Visited a home-care provider whose clients live alone and forget, double or mix up their medicines. They want an automatic medication dispenser for the home. It stores the pharmacy's strip of sachets, checks each label, cuts the sachet off and hands it out at the right hour. They own the machines, lend them out and pay for every repair visit. They need 3,000 a year.

**What goes in**
- The strip is 74 mm wide and sealed 6 mm along both edges.
- Sachets are 70 mm long, usually about 4 mm thick, at most 15 mm and 20 g.
- A two-week roll holds 56 sachets and is 140 mm across. Carers must be able to load it while the last two days of the old one are still inside.

**What it must do**
- Offer the sachet within 5 s of the client's response, at least 15 mm beyond the edge of the opening, for stiff fingers.
- Take back a missed dose and lock it away, with room for two days (eight usual sachets).
- Stay locked in a power cut, yet let staff reach all medicine with the power dead.
- Run from a 15 V, 60 W medical adapter, and for four hours without it.
- Allow video calls, and let clients see that nobody is watching.
- Keep hands away from the moving cutting edge.
- Let staff clear a jam on site with one hand tool.

**Where it stands**
- On a kitchen worktop, within 300 mm wide, 410 deep and 420 high when closed, cord excluded.
- Below 10 kg, so that one carer can carry it.
- Water drips on it from above; they ask for IP21.

Price: middle of the market.

Our maker builds small electromechanical devices by hand at benches and has no automated line. Tools must pay back at this volume, so simple side movements are the limit.

# The design

## What the sachets demand

Every throat must pass 15 mm, although most sachets are 4 mm thick. The strip can only be gripped on its 6 mm sealed edges, because the pouch between them varies. A missed dose has to come back, so the machine must keep hold of what it offers. The depth limit of 410 mm decides the layout.

## Folding the path into 410 mm

| Question | Chosen | Weighed | Why it loses |
|---|---|---|---|
| Path | Store on top, down a rear channel, forward underneath | Straight path, store behind | About 300 mm from last feed to opening, plus 200 mm of store: 500 deep |
| Store | One full roll beside the old remnant | Two full rolls | 280 mm of rolls and a divider need a bowl of 283; ours has 207 in a 364 drum, so the drum would grow to 440 |
| Changeover | Two feeds, one per strip | One feed, strips joined by hand | A carer must come just as the old roll ends |
| Grip | Narrow rollers on the sealed edges | Full-width roller | It must climb every pouch, and its pressure changes with thickness |
| Handing out | Swinging pair of belts | Chute | A sachet that has fallen out cannot be taken back |
| | | Fixed belts and a gate | The gate needs a gap of over 15 mm between cutter and belts, which every limp sachet must cross; the swing leaves under 10 |

The housing is a drum of radius 182 mm, centred 191 above the table, with domed sides. A two-day remnant coils to about 58 mm. With the full roll and the 2.5 mm divider that makes 201 of the bowl's 207, but the shut lid leaves only 172 square to the screen.

## Pulling the strip without squeezing tablets

Two rubber-tyred wheels of 42 mm carry the strip's edges, and their conical flanges keep it within 1 mm of the middle. The rollers above are 6.3 mm wide. The pouch passes between them, with 17 mm under the feeds' bridges and 16 under the last pair's spacer.

- Springs press each pair with about 9 N (estimate). At a friction of 0.6 that pulls 5.4 N, against an estimated drag of 2 N.
- Torque needed: 5.4 N × 21 mm = 0.11 N m. The stepper, geared 64:18, is rated at 0.3 N m at the wheel.
- Speed: 135°/s at 21 mm radius is 49 mm/s.
- The gear pushes with 0.3 / 0.0256 = 12 N, about 7 mm outside its bush's middle. On the 6 mm journal that is 4 MPa.

## Reading and cutting

A short belt, sloping 14° down to the front, carries the sachet under a camera. The lens is 45 mm above the belt, so 30 above the fullest sachet.

The cutter is a pivoted blade, driven through 20° by an eccentric of 7 mm throw. One turn takes 360 / 144 = 2.5 s. At its weakest point the 0.5 N m motor gives 0.5 × 33 / 7 = 2.4 N m at the blade, or 18 N at the strip's far edge, 132 mm out, before friction; the force that the strip needs is still to be measured. The fixed blade is screwed down at one end only. A set screw bows the other end 0.7 mm toward the moving blade, so the edges stay in contact along the cut.

## One conveyor, three positions

Two belts form a wedge, 16 mm open at the inlet and sprung shut at the outlet. The conveyor receives at 14°, swings 12° to the opening, or 20° to drop its rear end to the front edge of the missed-dose bin while the belts reverse.

- Swing: 0.7 kg (estimate) taken 80 mm from the pivot needs 0.55 N m. The worm motor gives 1.5 N m, and holds without current.
- Its peak of 1.8 N m on the shaft's flat would press plastic with about 110 MPa on average (1.8 N m / 1.1 mm = 1.64 kN, on 15 mm²). A sintered steel hub takes the flat, and its 10 mm hexagon spreads the load in the nylon cheek.
- Belts: 0.18 N m at 13.9 mm radius pulls 13 N; 20 g weigh 0.2, but the stretched belts' own drag is not known yet.
- Flap: shut and open, its crank stands 5° past dead centre, so a push on the flap does not turn the motor.

## Locked, but not lost

Both bolts spring out and hold without power. A motor draws the lid's bolt: 25 N against an estimated 15. A key behind a soft cap draws the same bolt by cable. Its cam pulls 6.2 mm and the bolt needs 5.5, so the cable still wants an adjuster against slack. Switches at lid, bin and jam door, in series, cut the cutter's supply; without the third, staff could take the jam door off and reach a live blade with the lid shut. A finger on the door works it. This switch stands on a 2 mm spacer, because flat on the plate its lever would reach into the door's opening by less than 1 mm.

## Pieces at 3,000 a year

The shafts need common centres, so two steel plates 110 mm apart carry the mechanism and the housing's panels hang on them. Laser-cut plates need no hard tools; mouldings are kept for where shape counts, but over forty pieces need a tool, and their payback is not worked out.

| Pieces | Material, process | What it asks of the shape |
|---|---|---|
| Housing, lid, flap | PC-ABS, injection moulded | Panels of 3 mm, draft, side slides for cross holes |
| Base, grilles, bowl, guides | ABS, injection moulded | Thin ribs, draft |
| Bin | PP, injection moulded | 2 mm walls |
| Button, light pipe | PC, injection moulded | Passes light |
| Plates, brackets | Galvanised steel, laser and bend | Flat outlines, straight bends |
| Hinge arms | S355, laser cut | Flat gooseneck |
| Wheel hubs, edge rollers, arms, larger gears | Acetal, injection moulded | Even walls |
| Belt rollers | Acetal, turned | Crown of 0.2 mm |
| Pinions, idler gear | PA6, injection moulded | D bores in the pinions, a round one in the idler |
| Conveyor cheeks and arms | PA6-GF30, injection moulded | Bosses and pegs in one piece |
| Blades | Stainless 420, laser, hardened, ground | Flat faces |
| Shafts, axles | Stainless 303, turned | Shoulders, clip grooves |
| Eccentric, swing hub | Sintered steel | Constant section or plain steps |

Motors, screen, cameras, battery, locks, hinges, belts and bushes are bought.

## Leads, assembly and repair

Looms run mostly outside the plates; those of the feed motors cross behind the bowl through grommets that pass their plugs. Conveyor leads wrap round its pivot; lid leads follow a hinge arm.

The bench builds store, guides, feeds and camera onto the left plate, then closes with the right one; the tabs and pins that enter it have lead-ins. Cutter, drives, floor, conveyor, lid and covers follow. The battery goes in before the side shells and base.

To repair the conveyor, base, side shells, front panels and flap come off first. The swing motor then comes off on its own plate, and with the pivot screw out and its leads unplugged the conveyor slides out to the front. A 112 × 175 mm door at the back, on four screws, opens the strip's way from the feeds to the last rollers.

## Check against the brief

| Target | Verdict |
|---|---|
| 300 × 410 × 420 mm | Met: 263 × 367 × 373, button included |
| Below 10 kg | Met on an estimate of 8.5 |
| Full roll plus two days | To be tested: together they measure 201 of the bowl's 207, but the shut lid and the feeds' rocking arms reach into that circle; both rolls must first be laid out there, and the arms or the lid's tray moved if they touch |
| Sachets to 15 mm, 20 g | Throats met inside; the opening (15.9 high) has only 0.9 to spare, and 1° of play at the swing moves the sachet 1.2, so it must be made higher; reading and cutting full ones to be tested |
| Offered within 5 s | Met by calculation, with the sachet already cut: swing 0.4, flap 0.6, belts 1.8 = 2.8 s |
| 15 mm beyond the opening | Met for a flat sachet: 17.6 at its upper edge; a drooping one to be tested |
| Two days of missed doses | Not shown: the rim holds twelve sachets of 4 mm lying flat, but only three of the fullest, and the low corner under the lock (28 mm) only seven; that corner and the lock above it must be raised, and how they pile up is to be tested |
| Locked in a power cut | Met: springs hold both bolts out, 5.5 mm into the lid and 4.5 behind the bin's rib |
| All medicine reachable without power | Missed: the key opens the lid, but the bin has none. Two things have still to be worked out before release, and the model has neither: a second cable from the same key to the bin's bolt, which has no hold for a wire and only about 30 mm of room under the reading belt's shaft, and a way for staff to free a cut sachet held between the belts |
| 15 V, 60 W | Met on an estimate: the peak of 3.2 A, from a battery at 10.8 V or less, is at most 35 W, without charging, which has still to be limited to the other 25 |
| Four hours without mains | To be tested: 10.8 V × 5.2 Ah = 56 Wh allows 14 W on average |
| Private video calls | Met for the picture: a cover slides 16 mm over the lens. The microphone stays live, and needs a switch that shows when it is off |
| Hands away from the blade | Met at lid, bin and jam door: each works a switch, and any of the three stops the cutter. From the outlet, 15.9 mm high, the blade is 190 away; ISO 13857 asks 120, as long as the raised opening stays within 20 mm |
| Jam cleared with one tool | Met from feeds to last rollers; beyond them the belts reverse, to be tested |
| IP21 | To be tested; the lid's seams, the top's rear seam and the jam door have foam, and the hinge seam drains, but the side shells' joints have no seal and need one |
| Middle price | Not costed; it needs quotes for tools, parts and bench time |
| Few repair visits | Not shown: four sachets a day make 1,460 cuts a year; blades, belts and flexing leads need a life test |

The flap's pinch also needs a test, because the crank's leverage grows toward both ends of its travel.

design.py (build123d, millimetres) builds the pieces and their assembly, and ends with product, the parts list, where each made piece names the folder of its shop programs. Its other words: bodies: what moves as one, the first standing still; joins: how the copies of a body hold; joints: a tree, each at 0 in the pose drawn; after: joints that move first; holds_by: the pair that keeps a setting, or hand, or load; loose: taken away before the rest moves; stops: copies that meet at the end of a range; loops: pins that close a linkage; couples: gears, screws, belts and cables; followers: pushed along until they touch; springs: their two ends; cables: drawn only; order: each copy with the way it comes from, and how far; show: about six seconds of the product at work; comes_out: pulls right out; along: threaded on before the wire is fixed; yearly: how many are made in a year; spec: the ratings, loads, sizes and flows of such a product; drives: what moves each axis; tools: tool points with their payload. Part 1 of 5:

FILE: design.py
import math
from functools import cache

from build123d import *
from build123d.topology.one_d import topo_explore_connected_faces


def sin(a):
    return math.sin(math.radians(a))


def cos(a):
    return math.cos(math.radians(a))


def tan(a):
    return math.tan(math.radians(a))


def step(point, angle, length):
    return point[0] + length * cos(angle), point[1] + length * sin(angle)


def bearing(a, b):
    return math.degrees(math.atan2(b[1] - a[1], b[0] - a[0]))


# ---- Drum. Its angles count from the front, upward; places inside it are (y, z).
DRUM_R, DRUM_Z, WALL = 182, 191, 3
BAND_X, RIM_X, RIM_R, OPENING_R = 94.5, 111, 169.5, 166.7  # middle band, and the rim where the chamfer ends
SEAM_LOW, SEAM_LID, SEAM_TOP, SEAM_REAR = -45.4, 14.5, 77.5, 118
SEAM, HINGE_SEAM = 0.15, 0.3  # half of a seam's gap, degrees
LID_FROM, LID_TO = SEAM_LID + SEAM, SEAM_TOP - HINGE_SEAM
GASKET_SEAM, SEAM_GASKET_T, SEAL_T = 0.35, 1.6, 2  # a seam with a foam gasket is 1.1 wide; free thickness of that and of the sealing tape
FRONT_TO, TOP_FROM, TOP_TO = LID_FROM - GASKET_SEAM, SEAM_TOP + HINGE_SEAM, SEAM_REAR + SEAM - GASKET_SEAM
GUTTER, GUTTER_DEPTH, GUTTER_T, GUTTER_SEAL = (76.1, 78.7), 4.2, 1.8, (76.2, 77.1)  # the top cover's ledge under the hinge seam
FRONT_PULL, FLAP_PULL, GRILLE_PULL, LID_PULL, TOP_PULL, REAR_PULL = 0, -32, -18, 36, 77, 180  # where each mould opens
DRAFT = 0.6
CREASE_BLEND = 1.5  # in the housing's shallow corners, half its wall
WALL_BLEND, SMALL_BLEND, ROOT_BLEND = 1.3, 1, 0.7  # inside corners of mouldings: half of a housing's wall, half of a wall of 2, and the roots of ribs and bosses


def polar(angle, r):
    return -r * cos(angle), DRUM_Z + r * sin(angle)


# ---- Domes, plinth, base
DOME_R, DOME_X, DOME_EDGE = 650, 131.5, 166.2
PLINTH_R, PLINTH_Z, PLINTH_LEAN, PLINTH_SEAM = 129.5, 13, 3.5, 64
RECESS_R, RECESS_HALF, RECESS_X = 158.5, 25.5, 101.5  # finger recess
DOME_SCREW = polar(90, 162.5)
TONGUE_X, TONGUE_Y, TONGUE_T = 104, 46, 2.8
RIM_STOP_X, RIM_STOP = 105.4, (2.4, 20)  # behind a shell's rim
FOOT_H, FOOT_D, FOOT_R, FOOT_COUNT = 3, 16, 114, 6
BASE_R, BASE_WALL, BASE_SCREW_Y = 128.5, 2.5, 110
INSERT_D, INSERT_Z, INSERT_Y, INSERT_SEAT = 26, 34, 128, 7
KEY_LOCK_D, KEY_LOCK_FLAT, KEY_LOCK_L, KEY_LOCK_WALL = 16, 13.5, 16, 2  # cam lock 16 under the insert
KEY_CAM, KEY_TURN, RELEASE_X = 9, 40, -26  # the release cable's radius on the cam, the key's turn, the sheath's stop
SPEAKER_AT, SPEAKER_FOOT, SPEAKER_FACE, SPEAKER_H, SPEAKER_D = polar(35.5, 127.5), 72, 60, 4.5, 57
SPEAKER_SLOTS, SPEAKER_STEP = [(10, 13), (16.2, 19.4), (22.6, 26)], (1.5, 1.4)  # the face stands on a flat rim
SOCKET_X, SOCKET_Y, SOCKET_Z = 76, 92, 31  # floor of the well for the supply plug

# ---- Jam door in the rear cover, in that cover's frame: Y runs down
DOOR, DOOR_AT, DOOR_CORNER, DOOR_GAP, DOOR_LAP = (112, 175), (0, -25.5), 8, 0.4, 5
DOOR_SEAT, DOOR_LEDGE_T, DOOR_RIBS, DOOR_RIB_T = DRUM_R - WALL - 1.4, 2.4, (-35, -24, -12, 0, 12, 24, 35), 2
DOOR_SCREWS, DOOR_FLOOR, INSERT_M3 = [(side * 45.5, y, z) for side in (-1, 1) for y, z in ((-70, 162.5), (30, 174.9))], 2.3, (4, 6)
DOOR_SWITCH, DOOR_SPACER_T, DOOR_FINGER_X, DOOR_LEAD, DOOR_LEAD_HOLE = (150, 238), 2, -49, (132, 238.8), 14  # the door's switch and its lead's grommet, as (y, z) on the left plate

# ---- Front
BUTTON_D, BUTTON_RING, BUTTON_UP, BUTTON_FACE, BUTTON_TRAVEL = 42, 47, 9.5, 185, 1.3
COLLAR_END, BUTTON_BOARD_AT, KEY_H = 173, 168, 5  # from the drum's axis, and the switch's height
BUTTON_STOP, BUTTON_SKIRT = BUTTON_BOARD_AT + BUTTON_TRAVEL + 0.1, BUTTON_BOARD_AT + 2.8  # a ring round the switch stops it, so the skirt is free to tilt
BUTTON_SCREWS, COLLAR_LEAD = [(-30, 0), (30, 0)], 0.5  # the collar's chamfer clears the blend at the button's flange
GRILLE_X, GRILLE_HALF, GRILLE_T = 92, 10.1, 2.2
GRILLE_BACK, SEAT_BLEND = [(-5.6, 179.3), (-8.8, 176.2), (-30, 170), (-30, 190), (-5.6, 190)], 0.4  # the wall behind it tapers into the panel; its seat's corner
CELL, CELL_RIB, DOT_PITCH, DOT_D = 14.4, 1.1, 2.7, 2  # the perforation is 19 dimples to a cell
TAB_W, TAB_FROM, TAB_TO, TAB_H, TAB_FIELD = 19, -13, -9.3, 3, (26, -14.2)
LEDGE_W, LEDGE_AT, LEDGE_H = 60, -24.4, 3
OUTLET_X, OUTLET_TOP, OUTLET_LOW = 88.5, -29.1, -35
LIP_X, LIP = 92.5, [(-35.1, 180.5), (-35.4, 183), (-37.4, 185.8), (-39.2, 185.6), (-40.8, 181.5)]  # angle, radius
LIP_HOLLOW = [(-36.3, 178), (-37.7, 182.6, WALL_BLEND), (-38.6, 182.5, WALL_BLEND), (-39.8, 178)]
FLAP_R, FLAP_T, FLAP_FROM, FLAP_TO, FLAP_BLOCK, FLAP_OPEN = 179.4, 2.2, -35, -30.2, 28, 80
FLAP_HINGE, FLAP_LUGS, FLAP_LUG_W, FLAP_WEB, FLAP_SHAFT_D, FLAP_FLATS = (-28, 171), (43.5, 51.8), 4, 1.5, 5, 3.6
FLAP_EYE, FLAP_LUG_BACK = FLAP_SHAFT_D / 2 + 2.4, 0.3  # a lug's radius, and how far behind the flap's edge it begins
SILL_RIBS, SILL_RIB_T = (-30, -10, 10, 30), 1.6

# ---- Lid, in its own frame: Y up the screen, Z out of it
BEZEL_R, BEZEL_X, BEZEL_TOP_X, BEZEL_FROM, BEZEL_CREASE = 186.5, 93, 90.5, 15.9, 62
SCREEN_Z, SCREEN_W, SCREEN_H, SCREEN_T = 173.2, 165, 100, 6
WINDOW_X, WINDOW_LOW, WINDOW_TOP = 79, -44.5, 45.5
GASKET_T, GASKET_GAP = 2, 1.3  # free and squeezed
POD_X, POD = 37, [(52, 184), (53.9, 194.5), (57.6, 195), (59.6, 184)]  # raised strip: angle, radius
POD_AT, POD_RIM, BEZEL_T = (POD[0][0] + POD[-1][0]) / 2, (2.5, 4.2, 1), 2.6  # its middle; its rim's reach, half angle and height
POD_BOSSES, POD_BOSS_D, POD_TRAVEL = (-16, 6), 6, 16  # it slides to the left, off the call camera
LENS_AT, LENS_D, LENS_EARS, LENS_SEAT = (29, 63), 8, 11, 164
NOTCH_X, NOTCH = 22, (3, 2.4)  # in the window's top edge
CAP_FROM, CAP_T = 64.2, 1.8
LAMP_Y, LAMP_L, LAMP_X = -41, 8, 89
BEZEL_SLOTS = [(27, 4), (36, 1.6), (45.2, 6), (49.2, 8)]  # angle, length
TRAY_Z, TRAY_WALL, TRAY_KNEE, TRAY_END, TRAY_REAR_R = 148, 2.5, 45, 75, 160
BEZEL_SCREWS = [(s * x, y, z) for s in (-1, 1) for x, y, z in ((88, -25, 171), (88, 30, 171), (70, 74, 157))]
SCREEN_SCREWS = [(x, y) for x in (-63, 63) for y in (-33, 33)]
ARM_X, ARM_T, ARM_SCREWS = 47, 3, [(62, 134), (88, 122.5)]
LID_HINGE, LID_OPEN, LID_CABLE = polar(85, 171), 100, (-33, 90)
LID_SLOT = (23, 11)  # takes the screen's plug
LEAD_BESIDE, LEAD_NECK, LEAD_DIP, LEAD_STACK = 2.4, 36.5, 107, 7.3  # the lid's leads: beside the middle of the arm's leg, along it, behind the tray, and their height on the arm
EJECTOR_Y, EJECTOR_SCREWS, EJECTOR_W, EJECTOR_STROKE = -42.5, (-18.5, -26.5), 10, 8
LOCK_R, LOCK_RISE, LOCK_STROKE, BOLT_D, BOLT_HOLE = 166.5, 8, 6, 5.5, 7.6
BOLT_OFFSET = 0.35  # of its hole, so that the locked lid rises only 0.25 off its gasket
BOLT_TAIL, NIPPLE = 28.8, (2.2, 2)  # the release wire's nipple bears here, and has the bolt's whole stroke of room

# ---- Chassis
PLATE_X, SHEET, PLATE_R, PLATE_LOW_R = 55, 1.5, 166, 144
PLATE_OUT = PLATE_X + SHEET
FLOOR_Z, FLOOR_R = 16, 122
FLOOR_TOP = FLOOR_Z + SHEET
LUG_R, LUG_T, LUG_W, LUG_PLAY = 161, 2.6, 12, 0.15
LUGS = {"front": (-6, -46), "plinth": (-60,), "top": (96, 115), "rear": (150, 174, 221)}
M3, M3_CLEAR, PILOT, PILOT_BOSS = 3, 3.4, 2.3, 6.2  # ISO 273 clearance; pilot of a 2.9 tapping screw
CLINCH_HOLE = 4.2  # of an M3 self-clinching nut or standoff
BIN_X, BIN_FRONT, BIN_RIM, BIN_TOP, BIN_WALL = 54.6, 41, 68, 80, 2  # the front stands just behind the conveyor's swing, and ends under the lowered belt's top
BIN_NOTCH, BIN_SILL = (-28, 71), 47.5  # the front left corner is low: it passes under the lock, and the bin's detector looks in there
BIN_WING, BIN_CATCH, BIN_STOP_X, BIN_SWITCH_Z = (100, 108), 5, 30, 36
PLATE_LOW, PLATE_EAR = (LID_FROM, 78), -1  # the plates are cut down under the lid, which shuts on their ears
FOOT_Y, FOOT_L, FOOT_SCREW, FOOT_SCREW_Y = 80, 13.5, 66, 55
BEND_R, BEND_K = 1.5, 0.38
BIN_LOCK = (58, BIN_SILL + BIN_CATCH + 1)
TIE_D, AXLE_D = 8, 6
BAY_AT, BAY_HALF, BAY_R, BAY_X, BAY_SCREW = 44, 33, 141, 97, (22, 133)
BATTERY, BATTERY_X, STRAP_W, STRAP_SCREW, STRAP_OFF = (37, 68, 56), 92, 16, 47, 3
CROSSING, FRONT_GROMMET = (99, 209), (-141, 151)  # where looms pass the plates
GROMMET_HOLE, CROSSING_HOLE = 20, 25  # the grommets pass JST PH plugs of six and of eight ways
SERVICE_WINDOW, WINDOW_CORNER = ((-34, 41), (72, 28)), 8
SADDLES = [((-39.5, 200), 0), ((-39.5, 85), 0), ((-62.5, 85), 0), ((28, 166), -61)]  # on the right plate: place and turn

# ---- The track of the sachets: s runs back along it, n stands up from it
TRACK_AT, TRACK_SLOPE = (-88, 89), 14


def on_track(s, n):
    return step(step(TRACK_AT, TRACK_SLOPE, s), TRACK_SLOPE + 90, n)


MODULE, BACKLASH, GEAR_W, GEAR_HUB = 0.8, 0.12, 5, 6.7
FEED_TEETH, STEPPER_TEETH, BELT_TEETH, INLET_TEETH, MOTOR_TEETH = 64, 18, 40, 36, 25
FEED_MESH, BELT_MESH, INLET_MESH = (MODULE * (a + b) / 2 for a, b in ((FEED_TEETH, STEPPER_TEETH), (BELT_TEETH, MOTOR_TEETH), (INLET_TEETH, MOTOR_TEETH)))
SHAFT_D, JOURNAL_D, RUN_FIT, GLUE_FIT, KNURL_X = 8, 6, 0.05, 0.05, (33, 38)  # knurled under hubs and rollers
STEPPER_SHAFT_D, MOTOR_SHAFT_D, WORM_SHAFT_D, PRESS_FIT = 5, 4, 6, -0.08
SHOULDER_X, JOURNAL_X, GEAR_X = PLATE_X - 1.2, PLATE_X - 1.7, PLATE_OUT + 1.8
WHEEL_D, WHEEL_SEAT, WHEEL_FLANGE, WHEEL_W, WHEEL_X, HUB_WEB = 42, 34, 48, 12, 38, 2.2  # the flanges keep a strip of 74 within 1 of the middle
TYRE_BORE, TYRE_LIP = 32, (36.5, 1.6)  # tube 42 x 5, stretched 6% and kept between flange and lip
PINCH_D, NIP_D, PINCH_X, PINCH_W, SQUEEZE = 20, 40, WHEEL_X - 0.15, 6.3, 0.1  # these rollers run on the strip's sealed margins only
PINCH_PIN, PINCH_HOLE, PINCH_WASHER, NIP_HUB, NIP_SPACER_D = 6, 4.1, 0.8, 8.5, 8
GUIDE_T, BOWL_AT, BOWL_R, BOWL_FROM, RAMP, RAMP_L = 3.2, (-54, 251), 105, 200, 60, 55
FEED_WAYS = [45, RAMP]  # the way that a strip runs through the upper and the lower feed; the bowl's ramp points into the lower
FEED_NIPS = [(30.5, 326), step(step(BOWL_AT, RAMP - 90, BOWL_R - GUIDE_T / 2), RAMP, RAMP_L + 17)]


def on_feed(k, u, v):
    """From a feed's nip: u runs with the strip, v away from the wheels."""
    return step(step(FEED_NIPS[k], FEED_WAYS[k], u), FEED_WAYS[k] + 90, v)


NIP_S = 223
FEEDS, STEPPER_WAYS = [on_feed(k, 0, -WHEEL_D / 2) for k in (0, 1)] + [on_track(NIP_S, -WHEEL_D / 2)], [215, 200, 135]
STEPPERS = [step(at, way, FEED_MESH) for at, way in zip(FEEDS, STEPPER_WAYS)]

# The rollers that press the strip on ride on sprung rockers: two shoes, and the nip's arms. A sachet's pouch passes between them without lifting them,
# with 17 under a shoe's bridge and 16 under the nip's spacer; a hand lifts them to free a strip
PINCHES = [on_feed(k, 0, PINCH_D / 2 - SQUEEZE) for k in (0, 1)] + [on_track(NIP_S, NIP_D / 2 - SQUEEZE)]
ROCKERS = [on_feed(k, -40, 26) for k in (0, 1)] + [on_track(NIP_S + 37, 25)]
ROCKER_WAYS, ROCKER_LIFTS = [bearing(a, b) for a, b in zip(ROCKERS, PINCHES)], [21, 21, -21]
SHOE_L, NIP_ARM_L, SHOE_PEG, NIP_ARM_PEG = math.dist(ROCKERS[0], PINCHES[0]), math.dist(ROCKERS[2], PINCHES[2]), 34, 28
ROCKER_PEGS = [step(at, way, reach) for at, way, reach in zip(ROCKERS, ROCKER_WAYS, (SHOE_PEG, SHOE_PEG, NIP_ARM_PEG))]
PINCH_SPAN, PINCH_SPRING_X, SPRING_WAYS = 48, 50, [way - 92 for way in FEED_WAYS] + [TRACK_SLOPE - 89]
SPRING_POSTS = [step(at, way, PINCH_SPAN) for at, way in zip(ROCKER_PEGS, SPRING_WAYS)]
SPRING_SLANT = 7  # a feed's spring goes in at this slant, between peg and drive shaft
SHOE_R, SHOE_T, ROCKER_T, ROCKER_NOSE, NIP_ARM_X, NIP_PIN, PEG_SLOT = 7, 2.4, 3, 5.5, 43, 5.8, 6
SHOE_X, SKID_X, SHOE_BRIDGE = WHEEL_X + PINCH_WASHER, 32, 6
DRIVE_GAP, DRIVE_T = 25, 2
DRIVE_X, DRIVE_POSTS = PLATE_OUT + DRIVE_GAP, [(-9, 278), (56, 275), (124, 199), (78, 152)]
NEMA_PITCH, NEMA_PILOT = 31, 22  # NEMA 17 face
BELT_T, READING_BELT_W, TWIN_BELT_W, ROLLER_D, ROLLER_W = 0.9, 76, 56, 12, 78
CROWN, CROWN_L = 0.2, 24  # a roller's ends fall by so much, over that length, to keep its belt in the middle
OUTLET_BORE, READING_BORE, OUTLET_NECK = 6.2, 7.9, (9, 29)  # beside its belt an outlet roller leaves room for the detector
READ_S, READ_N, READ_MOTOR_WAY = (146, 195), -7, TRACK_SLOPE - 58
READERS = [on_track(s, READ_N) for s in READ_S]
READ_MOTOR = step(READERS[0], READ_MOTOR_WAY, BELT_MESH)
BELT_OPENING, BEARING_T, BEARING_SCREWS = 16, 1.6, [on_track(168, 6), on_track(178, -20)]  # the reading belt comes out through the right plate
GEARMOTOR_D, GEARMOTOR_L, GEARMOTOR_PITCH = 20, 50, 15
WORM_HOLES = [(x, y) for x in (-25, 8) for y in (-9, 9)]  # face of the 46 x 32 worm gearbox
CAMERA_S, BRIDGE_N, BRIDGE_W, BRIDGE_LEG, LAMP_POSTS = 173, 66, 40, 13.5, [(-37, 0), (37, 0)]
BRIDGE_SCREWS = [(CAMERA_S + k * 11, BRIDGE_N - 10) for k in (-1, 1)]
SENSOR_EYE, DETECTOR_SOCKET, DETECTOR_COLLAR = 11, 8, 6  # from an optical sensor's screw to its lens and its socket

# ---- Storage. A wall is its start, heading, and (radius, turn) or (0, length) pieces
TAB_L, TAB_T, TAB_LEAD = 8, 2, 1.2
OUTER_R, OUTER_FROM, HOOD_R, HOOD_TURN, HOOD_L = 172.5, 113, 40, 30, 13
OUTER_TO, DOOR_FROM, DOOR_CURL = 141, 142.5, 189
HOOD_WAY = 90 - OUTER_FROM + HOOD_TURN
WALLS = {"bowl": (step(BOWL_AT, BOWL_FROM, BOWL_R), BOWL_FROM + 90, [(BOWL_R, 270 + RAMP - BOWL_FROM), (0, RAMP_L)]),
         "inner": ((116, 241), -58, [(160, -16)]),
         "middle": ((66, 285), 25, [(0, 20), (30, -33), (4, 160), (0, 35)]),
         "outer": (step(step(polar(OUTER_FROM, OUTER_R - HOOD_R), HOOD_WAY + 90, HOOD_R), HOOD_WAY, -HOOD_L), HOOD_WAY, [(0, HOOD_L), (HOOD_R, -HOOD_TURN), (OUTER_R, OUTER_FROM - OUTER_TO)])}
DOOR_PATH = (polar(DOOR_FROM, OUTER_R), 90 - DOOR_FROM, [(OUTER_R, DOOR_FROM - DOOR_CURL), (26, -56)])  # the jam door's ribs carry on from the outer guide
WALL_TABS = {"bowl": (0.08, 0.42, 0.66, 0.93), "inner": (0.17, 0.83), "middle": (0.12, 0.92), "outer": (0.07, 0.72)}  # shares of the length
STRIP_DETECTORS = [((88.5, 305), 152), ((69, 293), 25), ((126, 204), 110)]  # screw and heading: behind the upper and the lower feed, and before the nip
STRIP_DETECTOR_L, DETECTOR_L, DETECTOR_EYE, SIGHT_D, MIDDLE_SIGHT, INNER_SIGHT = 28, 10, 3.5, 7, 81.5, 216.5  # they look through holes in the guides, at this y and this z
SIGHT_X, SIGHT_L = STRIP_DETECTOR_L - DETECTOR_EYE - PLATE_X, 34
STORE_CHEEK_AT, STORE_CHEEK_R, STORE_X = (-50, 216), (55, 66), 39.5  # the cheeks keep a roll of 74 in the middle
ROLL_D, ROLL_WAY = 140, 122  # two weeks: 56 sachets of 4 on average
ROLL_AT = step(BOWL_AT, -90, BOWL_R - (GUIDE_T + ROLL_D) / 2)
TIES = ROCKERS[:2] + [(115, 224), (-148, 168)]
DIVIDER_AT, DIVIDER_L, DIVIDER_X, DIVIDER_T, DIVIDER_PIN = on_feed(0, -27, -2.5), 90, 38.5, 2.5, 4.4


def divider_on(at, r, side):
    """The divider's way when it lies against a round of radius r."""
    return bearing(DIVIDER_AT, at) % 360 + side * math.degrees(math.asin((r + DIVIDER_T / 2) / math.dist(DIVIDER_AT, at)))


DIVIDER_WAY = divider_on(ROLL_AT, ROLL_D / 2, 1)  # it hangs free, so the two bays share the bowl
DIVIDER_UP, DIVIDER_BACK = divider_on(step(ROCKERS[0], ROCKER_WAYS[0] - 90, SHOE_R), 0, 1) - DIVIDER_WAY, divider_on(ROCKERS[1], TIE_D / 2, -1) - DIVIDER_WAY

# ---- Twin-belt conveyor, in (s, n). The belts form a wedge: open at the inlet, sprung shut at the outlet
PIVOT, SWING, HAND_OUT, PIVOT_D = (0, -9), 20, 12, 5  # the swing to the bin, and to the outlet
HUB_FLATS, HUB_L, HUB_PLAY, HUB_X = 10, 9, 0.04, PLATE_X - 1.5
SWING_PLATE_T, SWING_PLATE_SCREWS = 2, [(-19, 8), (36, 8), (28, -33.5)]
SACHET, SACHET_SEAL, SACHET_TOP, SACHET_S = (70, 74, 15), (6, 0.3), (34, 38), 52
INLET_S, INLET_D, INLET_GAP, OUTLET_S = 111, 26, 16, -32
INLET_R, OUTLET_R = INLET_D / 2 + BELT_T, ROLLER_D / 2 + BELT_T
LOWER_INLET, LOWER_OUTLET = (INLET_S, -INLET_R), (OUTLET_S, -OUTLET_R)
LIFT_L, LIFT_TIE, LIFT_PEG, LIFT = math.dist(LOWER_INLET, LOWER_OUTLET), 95, 64, 6.5
BELT_LEAN = math.degrees(math.asin((INLET_R - OUTLET_R) / LIFT_L))
LIFT_SHUT = 180 + math.degrees(math.asin((INLET_GAP + INLET_R - OUTLET_R) / LIFT_L))
UPPER_INLET, SACHET_BROW = step((OUTLET_S, OUTLET_R), LIFT_SHUT, -LIFT_L), (SACHET_S - SACHET_TOP[0] / 2, SACHET[2])
LIFT_WAY = bearing(UPPER_INLET, SACHET_BROW) % 360 - math.degrees(math.asin(INLET_R / math.dist(UPPER_INLET, SACHET_BROW))) + BELT_LEAN  # it lies on the sachet
AXLE_X, CHEEK_X, CHEEK_T, LIFT_ARM_T = 39.5, 42.8, 3, 3
CHEEK_OUT = CHEEK_X + CHEEK_T
BELT_MOTOR_WAY, BELT_MOTOR_TURN = 179, 0
BELT_MOTOR = step(LOWER_INLET, BELT_MOTOR_WAY, INLET_MESH)
IDLER_SPAN, IDLER_STUB, IDLER_HUB = math.dist(BELT_MOTOR, UPPER_INLET), 6, 4.8
IDLER_WAY = bearing(BELT_MOTOR, UPPER_INLET) + math.degrees(math.acos((INLET_MESH**2 + IDLER_SPAN**2 - (MODULE * INLET_TEETH)**2) / (2 * INLET_MESH * IDLER_SPAN)))
IDLER = step(BELT_MOTOR, IDLER_WAY, INLET_MESH)  # carries the drive from the pinion to the upper belt
LOWER_AXLES = [LOWER_OUTLET, (26, -11)]
UPPER_AXLES = [step(UPPER_INLET, LIFT_WAY, d) for d in (LIFT_L, LIFT_TIE)]
PEG_D, PEG_X, SPRING_X, SPRING_PEG = 4, PLATE_X - 0.6, CHEEK_OUT + 3.4, (46, -17)  # the plates keep the springs on their pegs
ARM_PEG = step(UPPER_INLET, LIFT_WAY, LIFT_PEG)
DETECTORS = [((-11.8, -8), 180), ((60, -8), 180), ((68, -21), 47)]  # screw and heading; outlet and inlet see a sachet's margin, the third how full the bin is
DETECTOR_SOCKETS = [step(at, turn, DETECTOR_SOCKET) for at, turn in DETECTORS]
SWING_SENSOR, CONVEYOR_LOOM = (89, 8), (4, 27)
OFFERED = SACHET_S + SACHET[0] / 2 - (DETECTORS[0][0][0] - SENSOR_EYE + 2.3)  # a sachet's way until its tail just covers the outlet detector
LIFT_OVER, LIFT_HOLDING = -0.5, 0.4  # the upper belt's turn as the sachet passes under its end, and as it lies on the tail

# ---- Cutter, in (x, n) on the front of its frame
CUTTER_S, CUTTER_T, BLADE_T = 135, 2, 2
BLADE_PIVOT, CAM_UP, CAM_THROW, CAM_D, CAM_T, EDGE_N = (-95, 0), 40, 7, 25, 7, -1
CAM_RING, CAM_FLANGE = 37, (28, 1.5)  # ball bearing 6805 on the eccentric
WORM_SHAFT, SUNK_HEAD = (14, 11), 6.7  # the shaft's length and its flat's; head of an ISO 10642 M3 screw
CAM_Z = WORM_SHAFT[0] - WORM_SHAFT[1] - CUTTER_T  # the eccentric seats on the end of the flat, 1 over the motor's flush screws
CAM_AT = (BLADE_PIVOT[0], BLADE_PIVOT[1] + CAM_UP)
BLADE_HALF = math.degrees(math.asin(CAM_THROW / CAM_UP))
EDGE_SCREWS, EDGE_SET_SCREW, CUTTER_TABS, CUTTER_TAB_W = [(-80, -14), (-62, -14)], (44, -14), (8, 24), 10
BRACKET_X, BRACKET_S, BRACKET_N = -68, 149, (7, 19)
CUTTER_SENSOR = (-66.3, 54)

# ---- Flap drive, boards
FLAP_AT, FLAP_MOTOR_WAY, FLAP_SPAN = polar(*FLAP_HINGE), 40, 30
FLAP_MOTOR = step(FLAP_AT, FLAP_MOTOR_WAY, FLAP_SPAN)
CRANK_R, CRANK_T, CRANK_PIN, CRANK_PAST = FLAP_SPAN * sin(FLAP_OPEN / 2), 3.5, 5, 5  # shut and open, the crank stands past its dead centre, at the end of the lever's slot
CRANK_WAY, CRANK_TURN = FLAP_MOTOR_WAY - 90 - FLAP_OPEN / 2 + CRANK_PAST, 180 - FLAP_OPEN + 2 * CRANK_PAST
CRANK_PIN_AT = step(FLAP_MOTOR, CRANK_WAY, CRANK_R)
LEVER_WAY, LEVER_L, LEVER_X, LEVER_T, LEVER_HUB = bearing(FLAP_AT, CRANK_PIN_AT), math.dist(FLAP_AT, CRANK_PIN_AT), 69.5, 3, 10.3
HINGE_D, HINGE_SQUARE, HINGE_BARREL = 8, 6, 13
HINGE_NECK = PLATE_OUT - ARM_X - ARM_T - 0.3  # the shafts' shoulders keep the two arms, and so the lid, within 0.3 of the middle
HINGE_EARS, HINGE_PIN = [(-7, -12), (7, -12)], (2.5, 5.4, 12)  # the stop pin: diameter, reach, place along the axis
SWITCH_LEVER, SWITCH_HINGE, SWITCH_SLOPE = (16, 0.3, 3.6), (-8.6, 7.6, 3.2), 4  # of the 20 x 10 microswitch, with the lid shut
BOARD_T, BOARD_CORNER, POST_H = 1.6, 2, 10 - SHEET
DRIVE_BOARD, DRIVE_BOARD_AT = (112, 100), (-50, 200)
CONTROL_BOARD, CONTROL_BOARD_Y, CONTROL_POST_H = (96, 116), -38, 6 - SHEET
BUTTON_BOARD, LAMP_BOARD, CAMERA_PITCH = (70, 54), (84, 36), 20
ANTENNA_AT, BATTERY_SWITCH_AT, BATTERY_SWITCH_HOLE, BATTERY_SWITCH_TURN = 103, (-42, 297), (19.2, 13), 24  # the switch is in the right plate, under the locked lid

# Keyed plugs on the boards: x, y, and the turn of the row of pins
CONTROL_PLUGS = {"supply": (41.5, 31, -90), "battery": (41.5, 16.5, 90), "speaker": (42, -6, 90), "camera": (42, -18, 90), "call camera": (42, -30, 90), "lamps": (42, -41, 90),
                 "drives": (-41, 28, 90), "screen": (1.6, 12, 0), "antenna": (-26, -11, 180), "switch": (23.5, 21, 180), "service": (33, -45, 0)}
DRIVE_PLUGS = {"upper feed": (-50, 31, 90), "lower feed": (-50, 10.5, 90), "nip": (-50, -10, 90), "cutter": (-50, -29, 90), "cutter home": (-38, 44, 0), "lid switch": (-26, 44, 0), "bin switch": (-16, 44, 0),
               "supply": (-38, -44, 0), "bin bolt": (-25, -44, 0), "reading belt": (-12, -44, 0), "swing": (5, -44, 0), "twin belts": (22, -44, 0), "swing home": (37, -44, 0),
               "bin detector": (50, -34, 90), "inlet detector": (50, -23, 90), "outlet detector": (50, -12, 90), "flap": (50, 3, 90), "button": (50, 19, 90), "lid bolt": (50, 31, 90),
               "nip detector": (-4, 44, 0), "door switch": (9.5, 44, 0), "lower detector": (23, 44, 0), "upper detector": (34, 44, 0)}
BUTTON_PLUG, LAMP_PLUG = (-29.6, -13.5, -90), (22, -12.6, 0)


def corner_holes(size):
    return [(i * (size[0] / 2 - 4), j * (size[1] / 2 - 4)) for i in (-1, 1) for j in (-1, 1)]


DRIVE_BOARD_POSTS = [(DRIVE_BOARD_AT[0] + y, DRIVE_BOARD_AT[1] + z) for y, z in corner_holes(DRIVE_BOARD)]
CONTROL_POSTS = [(x, CONTROL_BOARD_Y + y) for x, y in corner_holes(CONTROL_BOARD)]


# ---------------------------------------------------------------- features that many pieces share
BELOW, ABOVE = (Align.CENTER, Align.CENTER, Align.MAX), (Align.CENTER, Align.CENTER, Align.MIN)
CUT, KEEP = Mode.SUBTRACT, Mode.INTERSECT


def facing(pull):
    """Frame of a panel: origin on the drum's axis, Z out through the angle pull."""
    return Pos(0, 0, DRUM_Z) * Rot(90 - pull, 0, 0)


def on_panel(angle, r, pull):
    return r * sin(angle - pull), r * cos(angle - pull)


def across(x, point=(0, 0), turn=0, way=1):
    """Frame at (y, z) on the plane x, with its Z to the right (way 1) or to the left (-1)."""
    return Plane.YZ.offset(x).location * Pos(*point) * Rot(0, 0, turn) * Rot(0 if way > 0 else 180, 0, 0)


def block(x, y, z):
    """A box between pairs of coordinates."""
    with BuildPart() as part:
        with Locations((sum(x) / 2, sum(y) / 2, sum(z) / 2)):
            Box(abs(x[1] - x[0]), abs(y[1] - y[0]), abs(z[1] - z[0]))
    return part.part


def post(at, d, z0, z1, draft=0):
    """A round post of diameter d at z0, which narrows toward z1 by its draft."""
    top = d - 2 * abs(z1 - z0) * tan(draft)
    with BuildPart() as part:
        with Locations(Location((*at, z0), (0 if z1 > z0 else 180, 0, 0))):
            Cone(d / 2, top / 2, abs(z1 - z0), align=ABOVE) if draft else Cylinder(d / 2, abs(z1 - z0), align=ABOVE)
    return part.part


def pad(at, size, z0, z1, draft=DRAFT, corner=0):
    """A rectangular pad of that size at z0, which narrows toward z1 by its draft."""
    less = abs(z1 - z0) * tan(draft)
    with BuildPart() as part:
        for z, inset in ((z0, 0), (z1, less)):
            with BuildSketch(Plane.XY.offset(z)):
                with Locations(at):
                    w, h = size[0] - 2 * inset, size[1] - 2 * inset
                    RectangleRounded(w, h, corner) if corner else Rectangle(w, h)
        loft(ruled=True)
    return part.part


def outline(corners):
    """A polygon; a corner with a third number is rounded by it."""
    with BuildSketch() as sketch:
        Polygon(*[corner[:2] for corner in corners], align=None)
        for u, v, radius in [corner for corner in corners if len(corner) > 2]:
            fillet(sketch.vertices().sort_by_distance((u, v, 0))[0], radius)
    return sketch.sketch


def is_inside_corner(part, edge):
    at = edge @ 0.5
    normals = [Face(face).normal_at(at) for face in topo_explore_connected_faces(edge, part)]
    return len(normals) == 2 and normals[0].get_angle(normals[1]) > 20 and part.is_inside(at + (normals[0] - normals[1]) * 0.05)


def blend(builder, radius, where=lambda edge: True, among=Select.NEW):
    """Rounds the inside corners where the last feature meets the piece; among=Select.LAST takes a pocket's own corners."""
    corners = [edge for edge in builder.edges(among) if where(edge) and is_inside_corner(builder.part, edge)]
    fillet(sorted(corners, key=lambda edge: [round(v, 2) for v in edge.center()]), radius)


def bar(points, x0, x1):
    """A section in (Y, Z), drawn along X."""
    with BuildPart() as part:
        with BuildSketch(Plane.YZ.offset(x0)):
            add(outline(points))
        extrude(amount=x1 - x0, dir=(1, 0, 0))
    return part.part


def rod(point, d, x0, x1):
    """A round bar along X through (Y, Z)."""
    return across(0, point) * post((0, 0), d, x0, x1)


def turned(profile):
    """A half section in (radius, Z), revolved about Z."""
    with BuildPart() as part:
        with BuildSketch(Plane.XZ):
            add(outline(profile))
        revolve(axis=Axis.Z)
    return part.part


def round_drum(section, start, end, pull):
    """A section in (x, radius), swept round the drum's axis between two angles."""
    with BuildPart() as part:
        with BuildSketch(Plane((0, 0, 0), (1, 0, 0), (0, -cos(start - pull), sin(start - pull)))):
            Polygon(*section, align=None)
        revolve(axis=Axis((0, 0, 0), (-1, 0, 0)), revolution_arc=end - start)
    return part.part


def band(x, r0, r1, start, end, pull):
    return round_drum([(-x, r0), (x, r0), (x, r1), (-x, r1)], start, end, pull)


def both_sides(half):
    return half + [(-x, r) for x, r in reversed(half)]


def d_section(d, play=0):
    """A D shaft's section; the flat, 0.5 deep, looks to +Y."""
    with BuildSketch() as sketch:
        Circle((d + play) / 2)
        with Locations((0, (d + play) / 2 - 0.5)):
            Rectangle(d, d, align=(Align.CENTER, Align.MIN), mode=CUT)
    return sketch.sketch


def d_bar(d, z0, z1, play=0):
    with BuildPart() as part:
        extrude(Pos(0, 0, z0) * d_section(d, play), amount=z1 - z0, dir=(0, 0, 1))
    return part.part


# ---------------------------------------------------------------- housing
def drum_edge(depth):
    """Half of the drum's outline in (x, radius), that far under its skin."""
    if not depth:
        return [(BAND_X, DRUM_R), (RIM_X - 0.1, RIM_R), (RIM_X, OPENING_R)]
    slope = bearing((BAND_X, -DRUM_R), (RIM_X - 0.1, -RIM_R))
    knee = BAND_X - depth * tan(slope / 2)
    return [(knee, DRUM_R - depth), (min(knee + (DRUM_R - depth - OPENING_R) / tan(slope), RIM_X - 0.6), OPENING_R)]


def drum(depth, start, end, pull, open_sides=False):
    """The solid drum, that far under its skin; open_sides carries it out through the rims."""
    edge = drum_edge(depth) + [(160, OPENING_R)] * open_sides
    return round_drum(both_sides(edge + [(edge[-1][0], 0)]), start, end, pull)


def drum_wall(start, end, pull):
    half = drum_edge(0) + drum_edge(WALL)[::-1]
    return round_drum(both_sides(half), start, end, pull)


def plinth_cone(depth):
    return post((0, 0), 2 * (PLINTH_R - depth + 20 * tan(PLINTH_LEAN)), PLINTH_Z - 20, 130, PLINTH_LEAN)


def plinth(depth, pull):
    return facing(pull).inverse() * plinth_cone(depth)


def body(depth, start, end, pull, open_sides=False):
    """Drum and plinth as one solid."""
    with BuildPart() as part:
        add(drum(depth, start, end, pull, open_sides))
        add(plinth(depth, pull))
    return part.part


def lug_holes(name, pull):
    return [on_panel(a, LUG_R, pull) for a in LUGS[name]]


def lugs(name, pull, inside):
    """The lugs by which a panel is screwed to the side plates."""
    with BuildPart() as part:
        for y, z in lug_holes(name, pull):
            for side in (-1, 1):
                add(pad((side * (PLATE_OUT + LUG_PLAY + LUG_T / 2), y), (LUG_T - 0.15, LUG_W), z - 5.5, z + 55, -DRAFT))
            add(rod((y, z), M3_CLEAR, -80, 80), mode=CUT)
        add(inside, mode=KEEP)
    return part.part


def add_ribs(builder, ribs, where=lambda edge: True):
    """Lugs or tabs, each with its root rounded along its broad sides."""
    for rib in sorted(ribs.solids(), key=lambda rib: [round(v) for v in rib.center()]):
        add(rib)
        blend(builder, ROOT_BLEND, lambda edge: edge.length > 1.5 * LUG_T and where(edge))


def rim_stops(inside):
    """Two tabs on which the side shells bear when a hand presses them."""
    with BuildPart() as part:
        add([pad((side * RIM_STOP_X, 0), RIM_STOP, DOME_EDGE - 4, DRUM_R, -DRAFT) for side in (-1, 1)])
        add(inside, mode=KEEP)
    return part.part


def front_y(angle):
    return DRUM_R * sin(angle)


def grille_seat(grow=0):
    top, low = front_y(GRILLE_PULL + GRILLE_HALF) + 0.5, front_y(GRILLE_PULL - GRILLE_HALF) - 0.5
    return pad((0, (top + low) / 2), (2 * (GRILLE_X + 0.4 + grow), top - low + 2 * grow), 150, 190, -DRAFT if not grow else 0.01, 2.4)


def outlet():
    top, low = front_y(OUTLET_TOP), front_y(OUTLET_LOW)
    return block((-OUTLET_X, OUTLET_X), (low, top), (120, 190))


def make_front_panel():
    start, end, pull = SEAM_LOW + SEAM, FRONT_TO, FRONT_PULL
    seat_r, button, bore = DRUM_R - GRILLE_T + 0.2, (0, BUTTON_UP), BUTTON_D / 2 + 0.3
    hollow = bar([(*on_panel(a, r, pull), *radius) for a, r, *radius in LIP_HOLLOW], 3 - LIP_X, LIP_X - 3) & pad((0, -110), (2 * LIP_X - 6.1, 60), 135, 160, 2)
    with BuildPart() as panel:
        add(drum_wall(start, end, pull))
        blend(panel, CREASE_BLEND, among=Select.ALL)
        add(band(BAND_X + 1.5, seat_r - 2.2, seat_r + 0.5, -35, 0, pull) & bar([on_panel(a, r, pull) for a, r in GRILLE_BACK], -RIM_X, RIM_X))  # wall behind the grille
        add(grille_seat() & band(100, seat_r, 190, -35, 0, pull), mode=CUT)
        blend(panel, SEAT_BLEND, among=Select.LAST)
        add(bar([on_panel(a, r, pull) for a, r in LIP], -LIP_X, LIP_X) & pad((0, -110), (2 * LIP_X - 0.1, 60), 135, 160, 2))  # lip under the outlet
        blend(panel, ROOT_BLEND, lambda edge: edge.length > LIP_X and edge.center().Y < front_y(LIP[-2][0]))
        add(hollow, mode=CUT)
        for side in (-1, 1):  # the lip's cheeks
            add(bar([on_panel(a, r, pull) for a, r in ((-31.5, 181), (-33, 183.8), (-37.2, 185), (-37.2, 181))], side * (OUTLET_X + 0.5), side * (LIP_X - 1)))
        add(outlet(), mode=CUT)
        add(post(button, BUTTON_RING + 0.6, 178.2, BUTTON_FACE - 1.5, 4))  # ring round the button
        add(post(button, BUTTON_RING + 0.6, 178.2, COLLAR_END, 1))
        blend(panel, SMALL_BLEND)
        add(Pos(*button) * turned([(0, COLLAR_END), (bore + COLLAR_LEAD, COLLAR_END), (bore, COLLAR_END + COLLAR_LEAD), (bore + 16.5 * tan(DRAFT), 190), (0, 190)]), mode=CUT)
        for x, y in BUTTON_SCREWS:
            add(post((x, y + BUTTON_UP), PILOT_BOSS, BUTTON_BOARD_AT, 180, -DRAFT))
            blend(panel, ROOT_BLEND)
            add(post((x, y + BUTTON_UP), PILOT, BUTTON_BOARD_AT, 179, DRAFT), mode=CUT)
        sill = front_y(OUTLET_LOW) - 0.2
        for x in SILL_RIBS:  # they lead a drooping sachet up over the sill
            add(bar([(sill, 148), (sill, 145.5), (sill - 7, 133), (sill - 20, 133), (sill - 20, 148)], x - 2, x + 2) & pad((x, sill), (SILL_RIB_T, 60), 148, 130) & (drum(1.5, start, end, pull) + hollow))
            blend(panel, ROOT_BLEND)
        add_ribs(panel, lugs("front", pull, drum(1.5, start - 6, end, pull) + hollow))
        add_ribs(panel, rim_stops(drum(1.5, start, end, pull)))
    return panel.part


def honeycomb_cell(x0, x1, y0, y1, dots):
    """One sunk cell with its dots, clipped to a window; it lies on Z = 0 and points down."""
    corner = (CELL - CELL_RIB) / 2 / cos(30)
    with BuildPart() as cell:
        with BuildSketch(Plane.XY.offset(-0.6)):
            RegularPolygon(corner, 6, rotation=30)
            with Locations(((x0 + x1) / 2, (y0 + y1) / 2)):
                Rectangle(x1 - x0, y1 - y0, mode=KEEP)
        extrude(amount=1.2)
        if dots:
            with Locations(*[(x, y, -0.6) for x, y in dots]):
                Cone(0, DOT_D / 2, 0.4, align=BELOW)
    return cell.part


def make_grille():
    pull, top_r = GRILLE_PULL, DRUM_R + 0.2
    along = lambda angle: math.radians(angle - pull) * top_r
    half, rows = along(pull + GRILLE_HALF) - 1.5, CELL * cos(30)
    grid = [(DOT_PITCH * (i + j / 2), DOT_PITCH * j * cos(30)) for i in range(-2, 3) for j in range(-2, 3) if abs(i + j) <= 2]
    cells, shape = [], cache(honeycomb_cell)
    for row in range(-2, 3):
        for x in [CELL * (k + row % 2 / 2) for k in range(-7, 7)]:
            y = row * rows
            x0, x1, y0, y1 = max(1.5 - GRILLE_X - x, -9), min(GRILLE_X - 1.5 - x, 9), max(-half - y, -9), min(half - y, 9)
            if row >= 1 and abs(x) < TAB_FIELD[0] / 2:  # the plain field round the tab
                y1 = min(y1, along(TAB_FIELD[1]) - y)
            elif row == 2 and abs(x) < TAB_FIELD[0] / 2 + CELL / 2:
                x0, x1 = (TAB_FIELD[0] / 2 - x, x1) if x > 0 else (x0, -TAB_FIELD[0] / 2 - x)
            if x1 - max(x0, -6.6) > 2 and min(x1, 6.6) - x0 > 2 and y1 > -5:
                free = lambda u, v: abs(x + u) > LEDGE_W / 2 + 1.2 or abs(y + v - along(LEDGE_AT)) > 2.7
                dots = tuple((u, v) for u, v in grid if x0 + 1.1 < u < x1 - 1.1 and y0 + 1.1 < v < y1 - 1.1 and free(u, v))
                cells.append(Rot(-math.degrees(y / top_r), 0, 0) * Pos(x, 0, top_r) * shape(*(round(v, 3) for v in (x0, x1, y0, y1)), dots))
    tab_y = (on_panel(TAB_FROM, top_r, pull)[0] + on_panel(TAB_TO, top_r, pull)[0]) / 2
    tab = (TAB_W + 1, along(TAB_TO) - along(TAB_FROM) + 1)
    with BuildPart() as grille:
        add(band(GRILLE_X + 1, top_r - GRILLE_T, top_r, pull - 12, pull + 12, pull))
        add(pad((0, 0), (2 * GRILLE_X, 2 * top_r * sin(GRILLE_HALF) - 0.6), 176, 184, DRAFT, 2), mode=KEEP)
        add(cells, mode=CUT)
        add(Rot(pull - LEDGE_AT, 0, 0) * pad((0, 0), (LEDGE_W, 3.4), top_r - 1, top_r + LEDGE_H, 9, 1))
        add(pad((0, tab_y), tab, top_r - 2.2, top_r + TAB_H - 1, 6, 2))
        add(pad((0, tab_y), (tab[0] - 4.4, tab[1] - 4.4), top_r - 5, top_r + TAB_H - 3, 3, 1), mode=CUT)
    return grille.part

def make_button():
    r, inner = BUTTON_D / 2, BUTTON_D / 2 - 2
    with BuildPart() as button:
        with BuildSketch(Plane.XZ) as section:
            with BuildLine():
                Polyline((r - 1.2, BUTTON_FACE - 0.6), (r - 0.2, BUTTON_FACE - 1.4), (r, COLLAR_END), (r + 2.2, COLLAR_END), (r + 2.3, BUTTON_SKIRT), (inner, BUTTON_SKIRT), (inner - 0.2, BUTTON_FACE - 2.6),
                         (6.1, BUTTON_FACE - 2.3), (5.9, BUTTON_STOP), (4.7, BUTTON_STOP), (4.5, BUTTON_FACE - 2.3), (1.5, BUTTON_FACE - 2.2), (1.3, BUTTON_BOARD_AT + KEY_H), (0, BUTTON_BOARD_AT + KEY_H), (0, BUTTON_FACE))  # the pin stands on the switch
                TangentArc((0, BUTTON_FACE), (r - 1.2, BUTTON_FACE - 0.6), tangent=(1, 0))
            make_face()
            corner = lambda *at: section.vertices().sort_by_distance((*at, 0))[0]
            fillet(corner(inner, BUTTON_FACE - 2.6), SMALL_BLEND)
            fillet([corner(r, COLLAR_END), *[corner(x, BUTTON_FACE - 2.3) for x in (6.1, 4.5, 1.5)]], ROOT_BLEND)
        revolve(axis=Axis.Z)
    return button.part


def two_flats(d, flats, z0, z1):
    """A round bar with two flats, which look to +Y and -Y."""
    with BuildPart() as part:
        add(post((0, 0), d, z0, z1))
        add(block((-d, d), (-flats / 2, flats / 2), (z0, z1)), mode=KEEP)
    return part.part


def flap_bore(x):
    return facing(FLAP_PULL).inverse() * across(0, FLAP_AT, LEVER_WAY, -1) * two_flats(FLAP_SHAFT_D + 0.1, FLAP_FLATS + 0.05, -x, x)


def flap_step():
    """The slant from the flap's upper inside edge to its lugs."""
    top = on_panel(FLAP_TO, FLAP_R, FLAP_PULL)[0]
    return (top, math.sqrt((FLAP_R - FLAP_T) ** 2 - top**2)), (top + FLAP_LUG_BACK, on_panel(*FLAP_HINGE, FLAP_PULL)[1] + FLAP_EYE)


def make_flap():
    pull, x, eye = FLAP_PULL, OUTLET_X - 0.6, FLAP_EYE
    hinge = on_panel(*FLAP_HINGE, pull)
    low, top = (on_panel(a, FLAP_R, pull)[0] for a in (FLAP_FROM, FLAP_TO))
    with BuildPart() as flap:
        add(band(x, FLAP_R - FLAP_T, FLAP_R, FLAP_FROM - 1, FLAP_TO + 1, pull) & block((-x, x), (low, top), (170, 190)))
        add(pad((0, (low + top) / 2), (FLAP_BLOCK, top - low - 0.6), FLAP_R - 1, FLAP_R + 1.3, 8, 0.8))
        add(pad((0, low + 4), (2 * x - 8, 1.4), FLAP_R - 1, FLAP_R - 6, 1))  # rib
        web = [(low + 5, FLAP_R - 1.2), (top, FLAP_R - 1.2), *flap_step(), (hinge[0], hinge[1] + eye), (hinge[0], hinge[1] - eye), (hinge[0] - 3, hinge[1] - eye)]
        for middle in [side * at for side in (-1, 1) for at in FLAP_LUGS]:  # lugs on the shaft's flats
            lug = bar(web, middle - 3, middle + 3) + rod(hinge, 2 * eye, middle - 3, middle + 3)
            add(lug & pad((middle, 0), (FLAP_WEB, 60), FLAP_R, 160, DRAFT))  # thin behind the face, so that it leaves no sink
            add(lug & pad((middle, top + FLAP_LUG_BACK + 15), (FLAP_LUG_W, 30), FLAP_R, 160, DRAFT))
        add(flap_bore(x), mode=CUT)
    return flap.part


def plinth_zone(way):
    """What of drum and plinth belongs to the plinth front (way -1) or to the rear cover (1); the lower edge has draft."""
    y = way * (PLINTH_SEAM + 0.5)
    seam = SEAM_LOW - SEAM if way < 0 else SEAM_REAR + SEAM
    corners = [(y, PLINTH_Z - 0.2), (way * 230, PLINTH_Z - 0.2 + 164 * tan(DRAFT)), *[(230, 400)] * (way > 0), polar(seam, 240), polar(seam, abs(y / cos(seam)))]
    return facing(FRONT_PULL if way < 0 else REAR_PULL).inverse() * bar(corners, -150, 150)


def make_plinth_front():
    pull, insert = FRONT_PULL, (0, INSERT_Z - DRUM_Z)
    with BuildPart() as part:
        add(body(0, -85, -35, pull))
        add(body(WALL, -88, -32, pull, open_sides=True), mode=CUT)
        add(plinth_zone(-1), mode=KEEP)
        blend(part, CREASE_BLEND, lambda edge: abs(edge.center().X) < BAND_X, Select.ALL)
        floor = INSERT_Y - INSERT_SEAT
        add(post(insert, INSERT_D + 4.4, INSERT_Y - 1.5, floor - KEY_LOCK_WALL, 1))  # well of the key lock
        blend(part, SMALL_BLEND)
        add(post(insert, INSERT_D, floor, INSERT_Y + 3, -DRAFT), mode=CUT)
        blend(part, ROOT_BLEND, among=Select.LAST)
        add(Pos(*insert) * two_flats(KEY_LOCK_D + 0.2, KEY_LOCK_FLAT + 0.2, floor - KEY_LOCK_WALL, floor), mode=CUT)
        add(post(insert, INSERT_D, INSERT_Y - 1.8, INSERT_Y + 3, -30), mode=CUT)
        add_ribs(part, lugs("plinth", pull, body(1.5, -80, SEAM_LOW - 1, pull)))
    return part.part


def make_plinth_insert():
    """A soft cap, 0.5 tight in its well, that a carer prises out to reach the key lock."""
    r = INSERT_D / 2
    with BuildPart() as insert:
        add(turned([(0, -2), (r - 1.5, -2), (r - 1.4, -INSERT_SEAT), (r + 0.28, -INSERT_SEAT), (r + 0.22, -1.2), (r - 0.4, -0.6), (0, -0.3)]))
    return insert.part


def layer(outer, inner, start, end, pull):
    """What of the drum lies between two depths under its skin."""
    return round_drum(both_sides(drum_edge(outer) + drum_edge(inner)[::-1]), start, end, pull)


def make_top_cover():
    """The lid shuts on a seal on its ledge; what falls into the hinge seam runs along the ledge, and out into the finger recesses."""
    with BuildPart() as cover:
        add(drum_wall(TOP_FROM, TOP_TO, TOP_PULL))
        add(layer(GUTTER_DEPTH, GUTTER_DEPTH + GUTTER_T, *GUTTER, TOP_PULL))
        add(layer(WALL, GUTTER_DEPTH, TOP_FROM, GUTTER[1], TOP_PULL))
        blend(cover, ROOT_BLEND, lambda edge: edge.length > 10, Select.ALL)
        add_ribs(cover, lugs("top", TOP_PULL, drum(1.5, TOP_FROM, TOP_TO + 2, TOP_PULL)))
    return cover.part


def make_hinge_seal():
    return layer(GUTTER_DEPTH - SEAL_T, GUTTER_DEPTH, *GUTTER_SEAL, TOP_PULL)


SEAM_GASKET = both_sides([(x - 0.2, max(r - 0.4, OPENING_R)) for x, r in drum_edge(0)] + drum_edge(WALL)[::-1])  # the wall's section, set back from the skin


def make_seam_gasket():
    """One lies under the lid's front edge, one between top and rear cover."""
    with BuildPart() as gasket:
        with BuildSketch():
            Polygon(*SEAM_GASKET, align=None)
        extrude(amount=SEAM_GASKET_T, dir=(0, 0, 1))
    return gasket.part


def bin_opening():
    return block((-BIN_X - 0.4, BIN_X + 0.4), (DRUM_Z - BIN_TOP - 0.6, DRUM_Z - FLOOR_TOP + 0.3), (100, 160))


def socket_well(grow=0):
    return post((SOCKET_X, DRUM_Z - SOCKET_Z), 19 + 2 * grow, SOCKET_Y - grow, 130, -1)


def door_outline(grow, z0=DRUM_R + 1, z1=120):
    """The door's outline, that much larger, drawn along the pull."""
    return pad(DOOR_AT, [side + 2 * grow for side in DOOR], z0, z1, DRAFT, DOOR_CORNER + grow)


def rear_band(r0, r1):
    return band(80, r0, r1, 125, 215, REAR_PULL)


def make_rear_cover():
    pull = REAR_PULL
    with BuildPart() as cover:
        add(body(0, 110, 265, pull))
        add(body(WALL, 107, 268, pull, open_sides=True), mode=CUT)
        add(plinth_zone(1), mode=KEEP)
        blend(cover, CREASE_BLEND, lambda edge: abs(edge.center().X) < BAND_X, Select.ALL)
        add(bin_opening(), mode=CUT)
        add(socket_well(2.4) & plinth(1.5, pull))
        blend(cover, ROOT_BLEND, lambda edge: edge.length > 20)
        add(socket_well(), mode=CUT)
        blend(cover, SMALL_BLEND, lambda edge: edge.geom_type == GeomType.CIRCLE, Select.LAST)
        add(post((SOCKET_X, DRUM_Z - SOCKET_Z), 12.2, 80, 100), mode=CUT)  # M12 neck of the 5.5 x 2.5 socket
        add(door_outline(DOOR_GAP + DOOR_LEDGE_T) & rear_band(DOOR_SEAT - DOOR_LEDGE_T, DRUM_R - 1))  # ledge under the door
        blend(cover, SMALL_BLEND)
        add(door_outline(DOOR_GAP) & rear_band(DOOR_SEAT, DRUM_R + 1), mode=CUT)
        blend(cover, ROOT_BLEND, among=Select.LAST)
        add(door_outline(-DOOR_LAP), mode=CUT)
        for x, y, z in DOOR_SCREWS:
            ear = post((x, y), 2 * INSERT_M3[0], z, z - INSERT_M3[1] - 0.5, DRAFT) + pad((x + math.copysign(5, x), y), (5, 6), z, z - 3.4)
            add(ear & rear_band(150, DOOR_SEAT))
            add(post((x, y), INSERT_M3[0], z, z - 8), mode=CUT)
        add_ribs(cover, lugs("rear", pull, body(1.5, 125, 260, pull)), lambda edge: abs(edge.center().X) < PLATE_OUT + 1 or edge.center().Y > DOOR[1] / 2)  # not where a lug rises from the ledge's own blend
        add_ribs(cover, rim_stops(drum(1.5, 125, 260, pull)))
    return cover.part


def make_jam_door():
    """Its ribs are the outer wall of the rear channel, and curl into the nip; with it off, a hand reaches the strip from the feeds to the nip."""
    path = path_of(*DOOR_PATH)
    top, low = path @ 0, path @ 1
    with BuildPart() as behind_path:
        with BuildSketch():
            with BuildLine():
                add(path)
                Polyline(low, (DRUM_R + 10, low.Y - 2), (DRUM_R + 10, top.Y + 1), top)
            make_face()
        extrude(amount=DOOR[0] / 2, both=True)
    ribs = facing(REAR_PULL).inverse() * across(0) * behind_path.part & rear_band(150, DRUM_R - 1.5)
    with BuildPart() as door:
        add(door_outline(0) & rear_band(DRUM_R - WALL, DRUM_R))
        add([ribs & pad((x, 0), (DOOR_RIB_T, 2 * DRUM_R), DRUM_R - 1, 130, 0.52) for x in DOOR_RIBS])
        end, up = flat_place(door_switch_place(), (SWITCH_HINGE[0] + SWITCH_LEVER[0], SWITCH_HINGE[1] + SWITCH_LEVER[0] * sin(SWITCH_SLOPE) + SWITCH_LEVER[1] / 2, 0))
        add(pad((DOOR_FINGER_X, DRUM_Z - up), (DOOR_RIB_T, 8), DRUM_R - 1, end, DRAFT) & rear_band(150, DRUM_R - 1.5))  # finger that works the door's switch
        for x, y, z in DOOR_SCREWS:
            add(post((x, y), 9.6, z, DRUM_R, -DRAFT) & rear_band(150, DRUM_R - 1.5))
            add([post((x, y), 6.2, z + DOOR_FLOOR, DRUM_R + 1, -DRAFT), post((x, y), M3_CLEAR, z, DRUM_R)], mode=CUT)
    return door.part


def make_door_seal():
    with BuildPart() as seal:
        add(door_outline(-0.8) & rear_band(DOOR_SEAT, DOOR_SEAT + SEAL_T))
        add(door_outline(1 - DOOR_LAP), mode=CUT)
    return seal.part


def dome(depth):
    """Dome and plinth as one solid, in a side shell's frame: origin on the drum's axis, Z outward."""
    with BuildPart() as part:
        with BuildSketch(Plane.XZ):
            with Locations((0, DOME_X - DOME_R)):
                Circle(DOME_R - depth)
            with Locations((0, 60)):
                Rectangle(230, 100, align=(Align.MIN, Align.MIN), mode=KEEP)
        revolve(axis=Axis.Z)
        add(Pos(0, -DRUM_Z, 0) * Rot(-90, 0, 0) * Rot(0, 0, 90) * plinth_cone(depth))
        add(block((-300, 300), (-300, 300), (70, 200)), mode=KEEP)
    return part.part


def finger_recess(grow=0):
    with BuildPart() as recess:
        with BuildSketch(Plane.XY.offset(RECESS_X + 2.5 - grow)):
            Polygon((0, -grow * 2.3), step((0, -grow * 2.3), 90 - RECESS_HALF, 220), step((0, -grow * 2.3), 90 + RECESS_HALF, 220), align=None)
            Circle(RECESS_R + 0.4 - grow, mode=CUT)
        extrude(amount=20, taper=-3)
    return recess.part


def speaker_place():
    y, z = SPEAKER_AT[0], SPEAKER_AT[1] - DRUM_Z
    out = Vector(math.sqrt(DOME_R**2 - y * y - z * z), y, z)
    return Plane(out + Vector(DOME_X - DOME_R, 0, DRUM_Z), Vector(0, 0, 1).cross(out), out).location
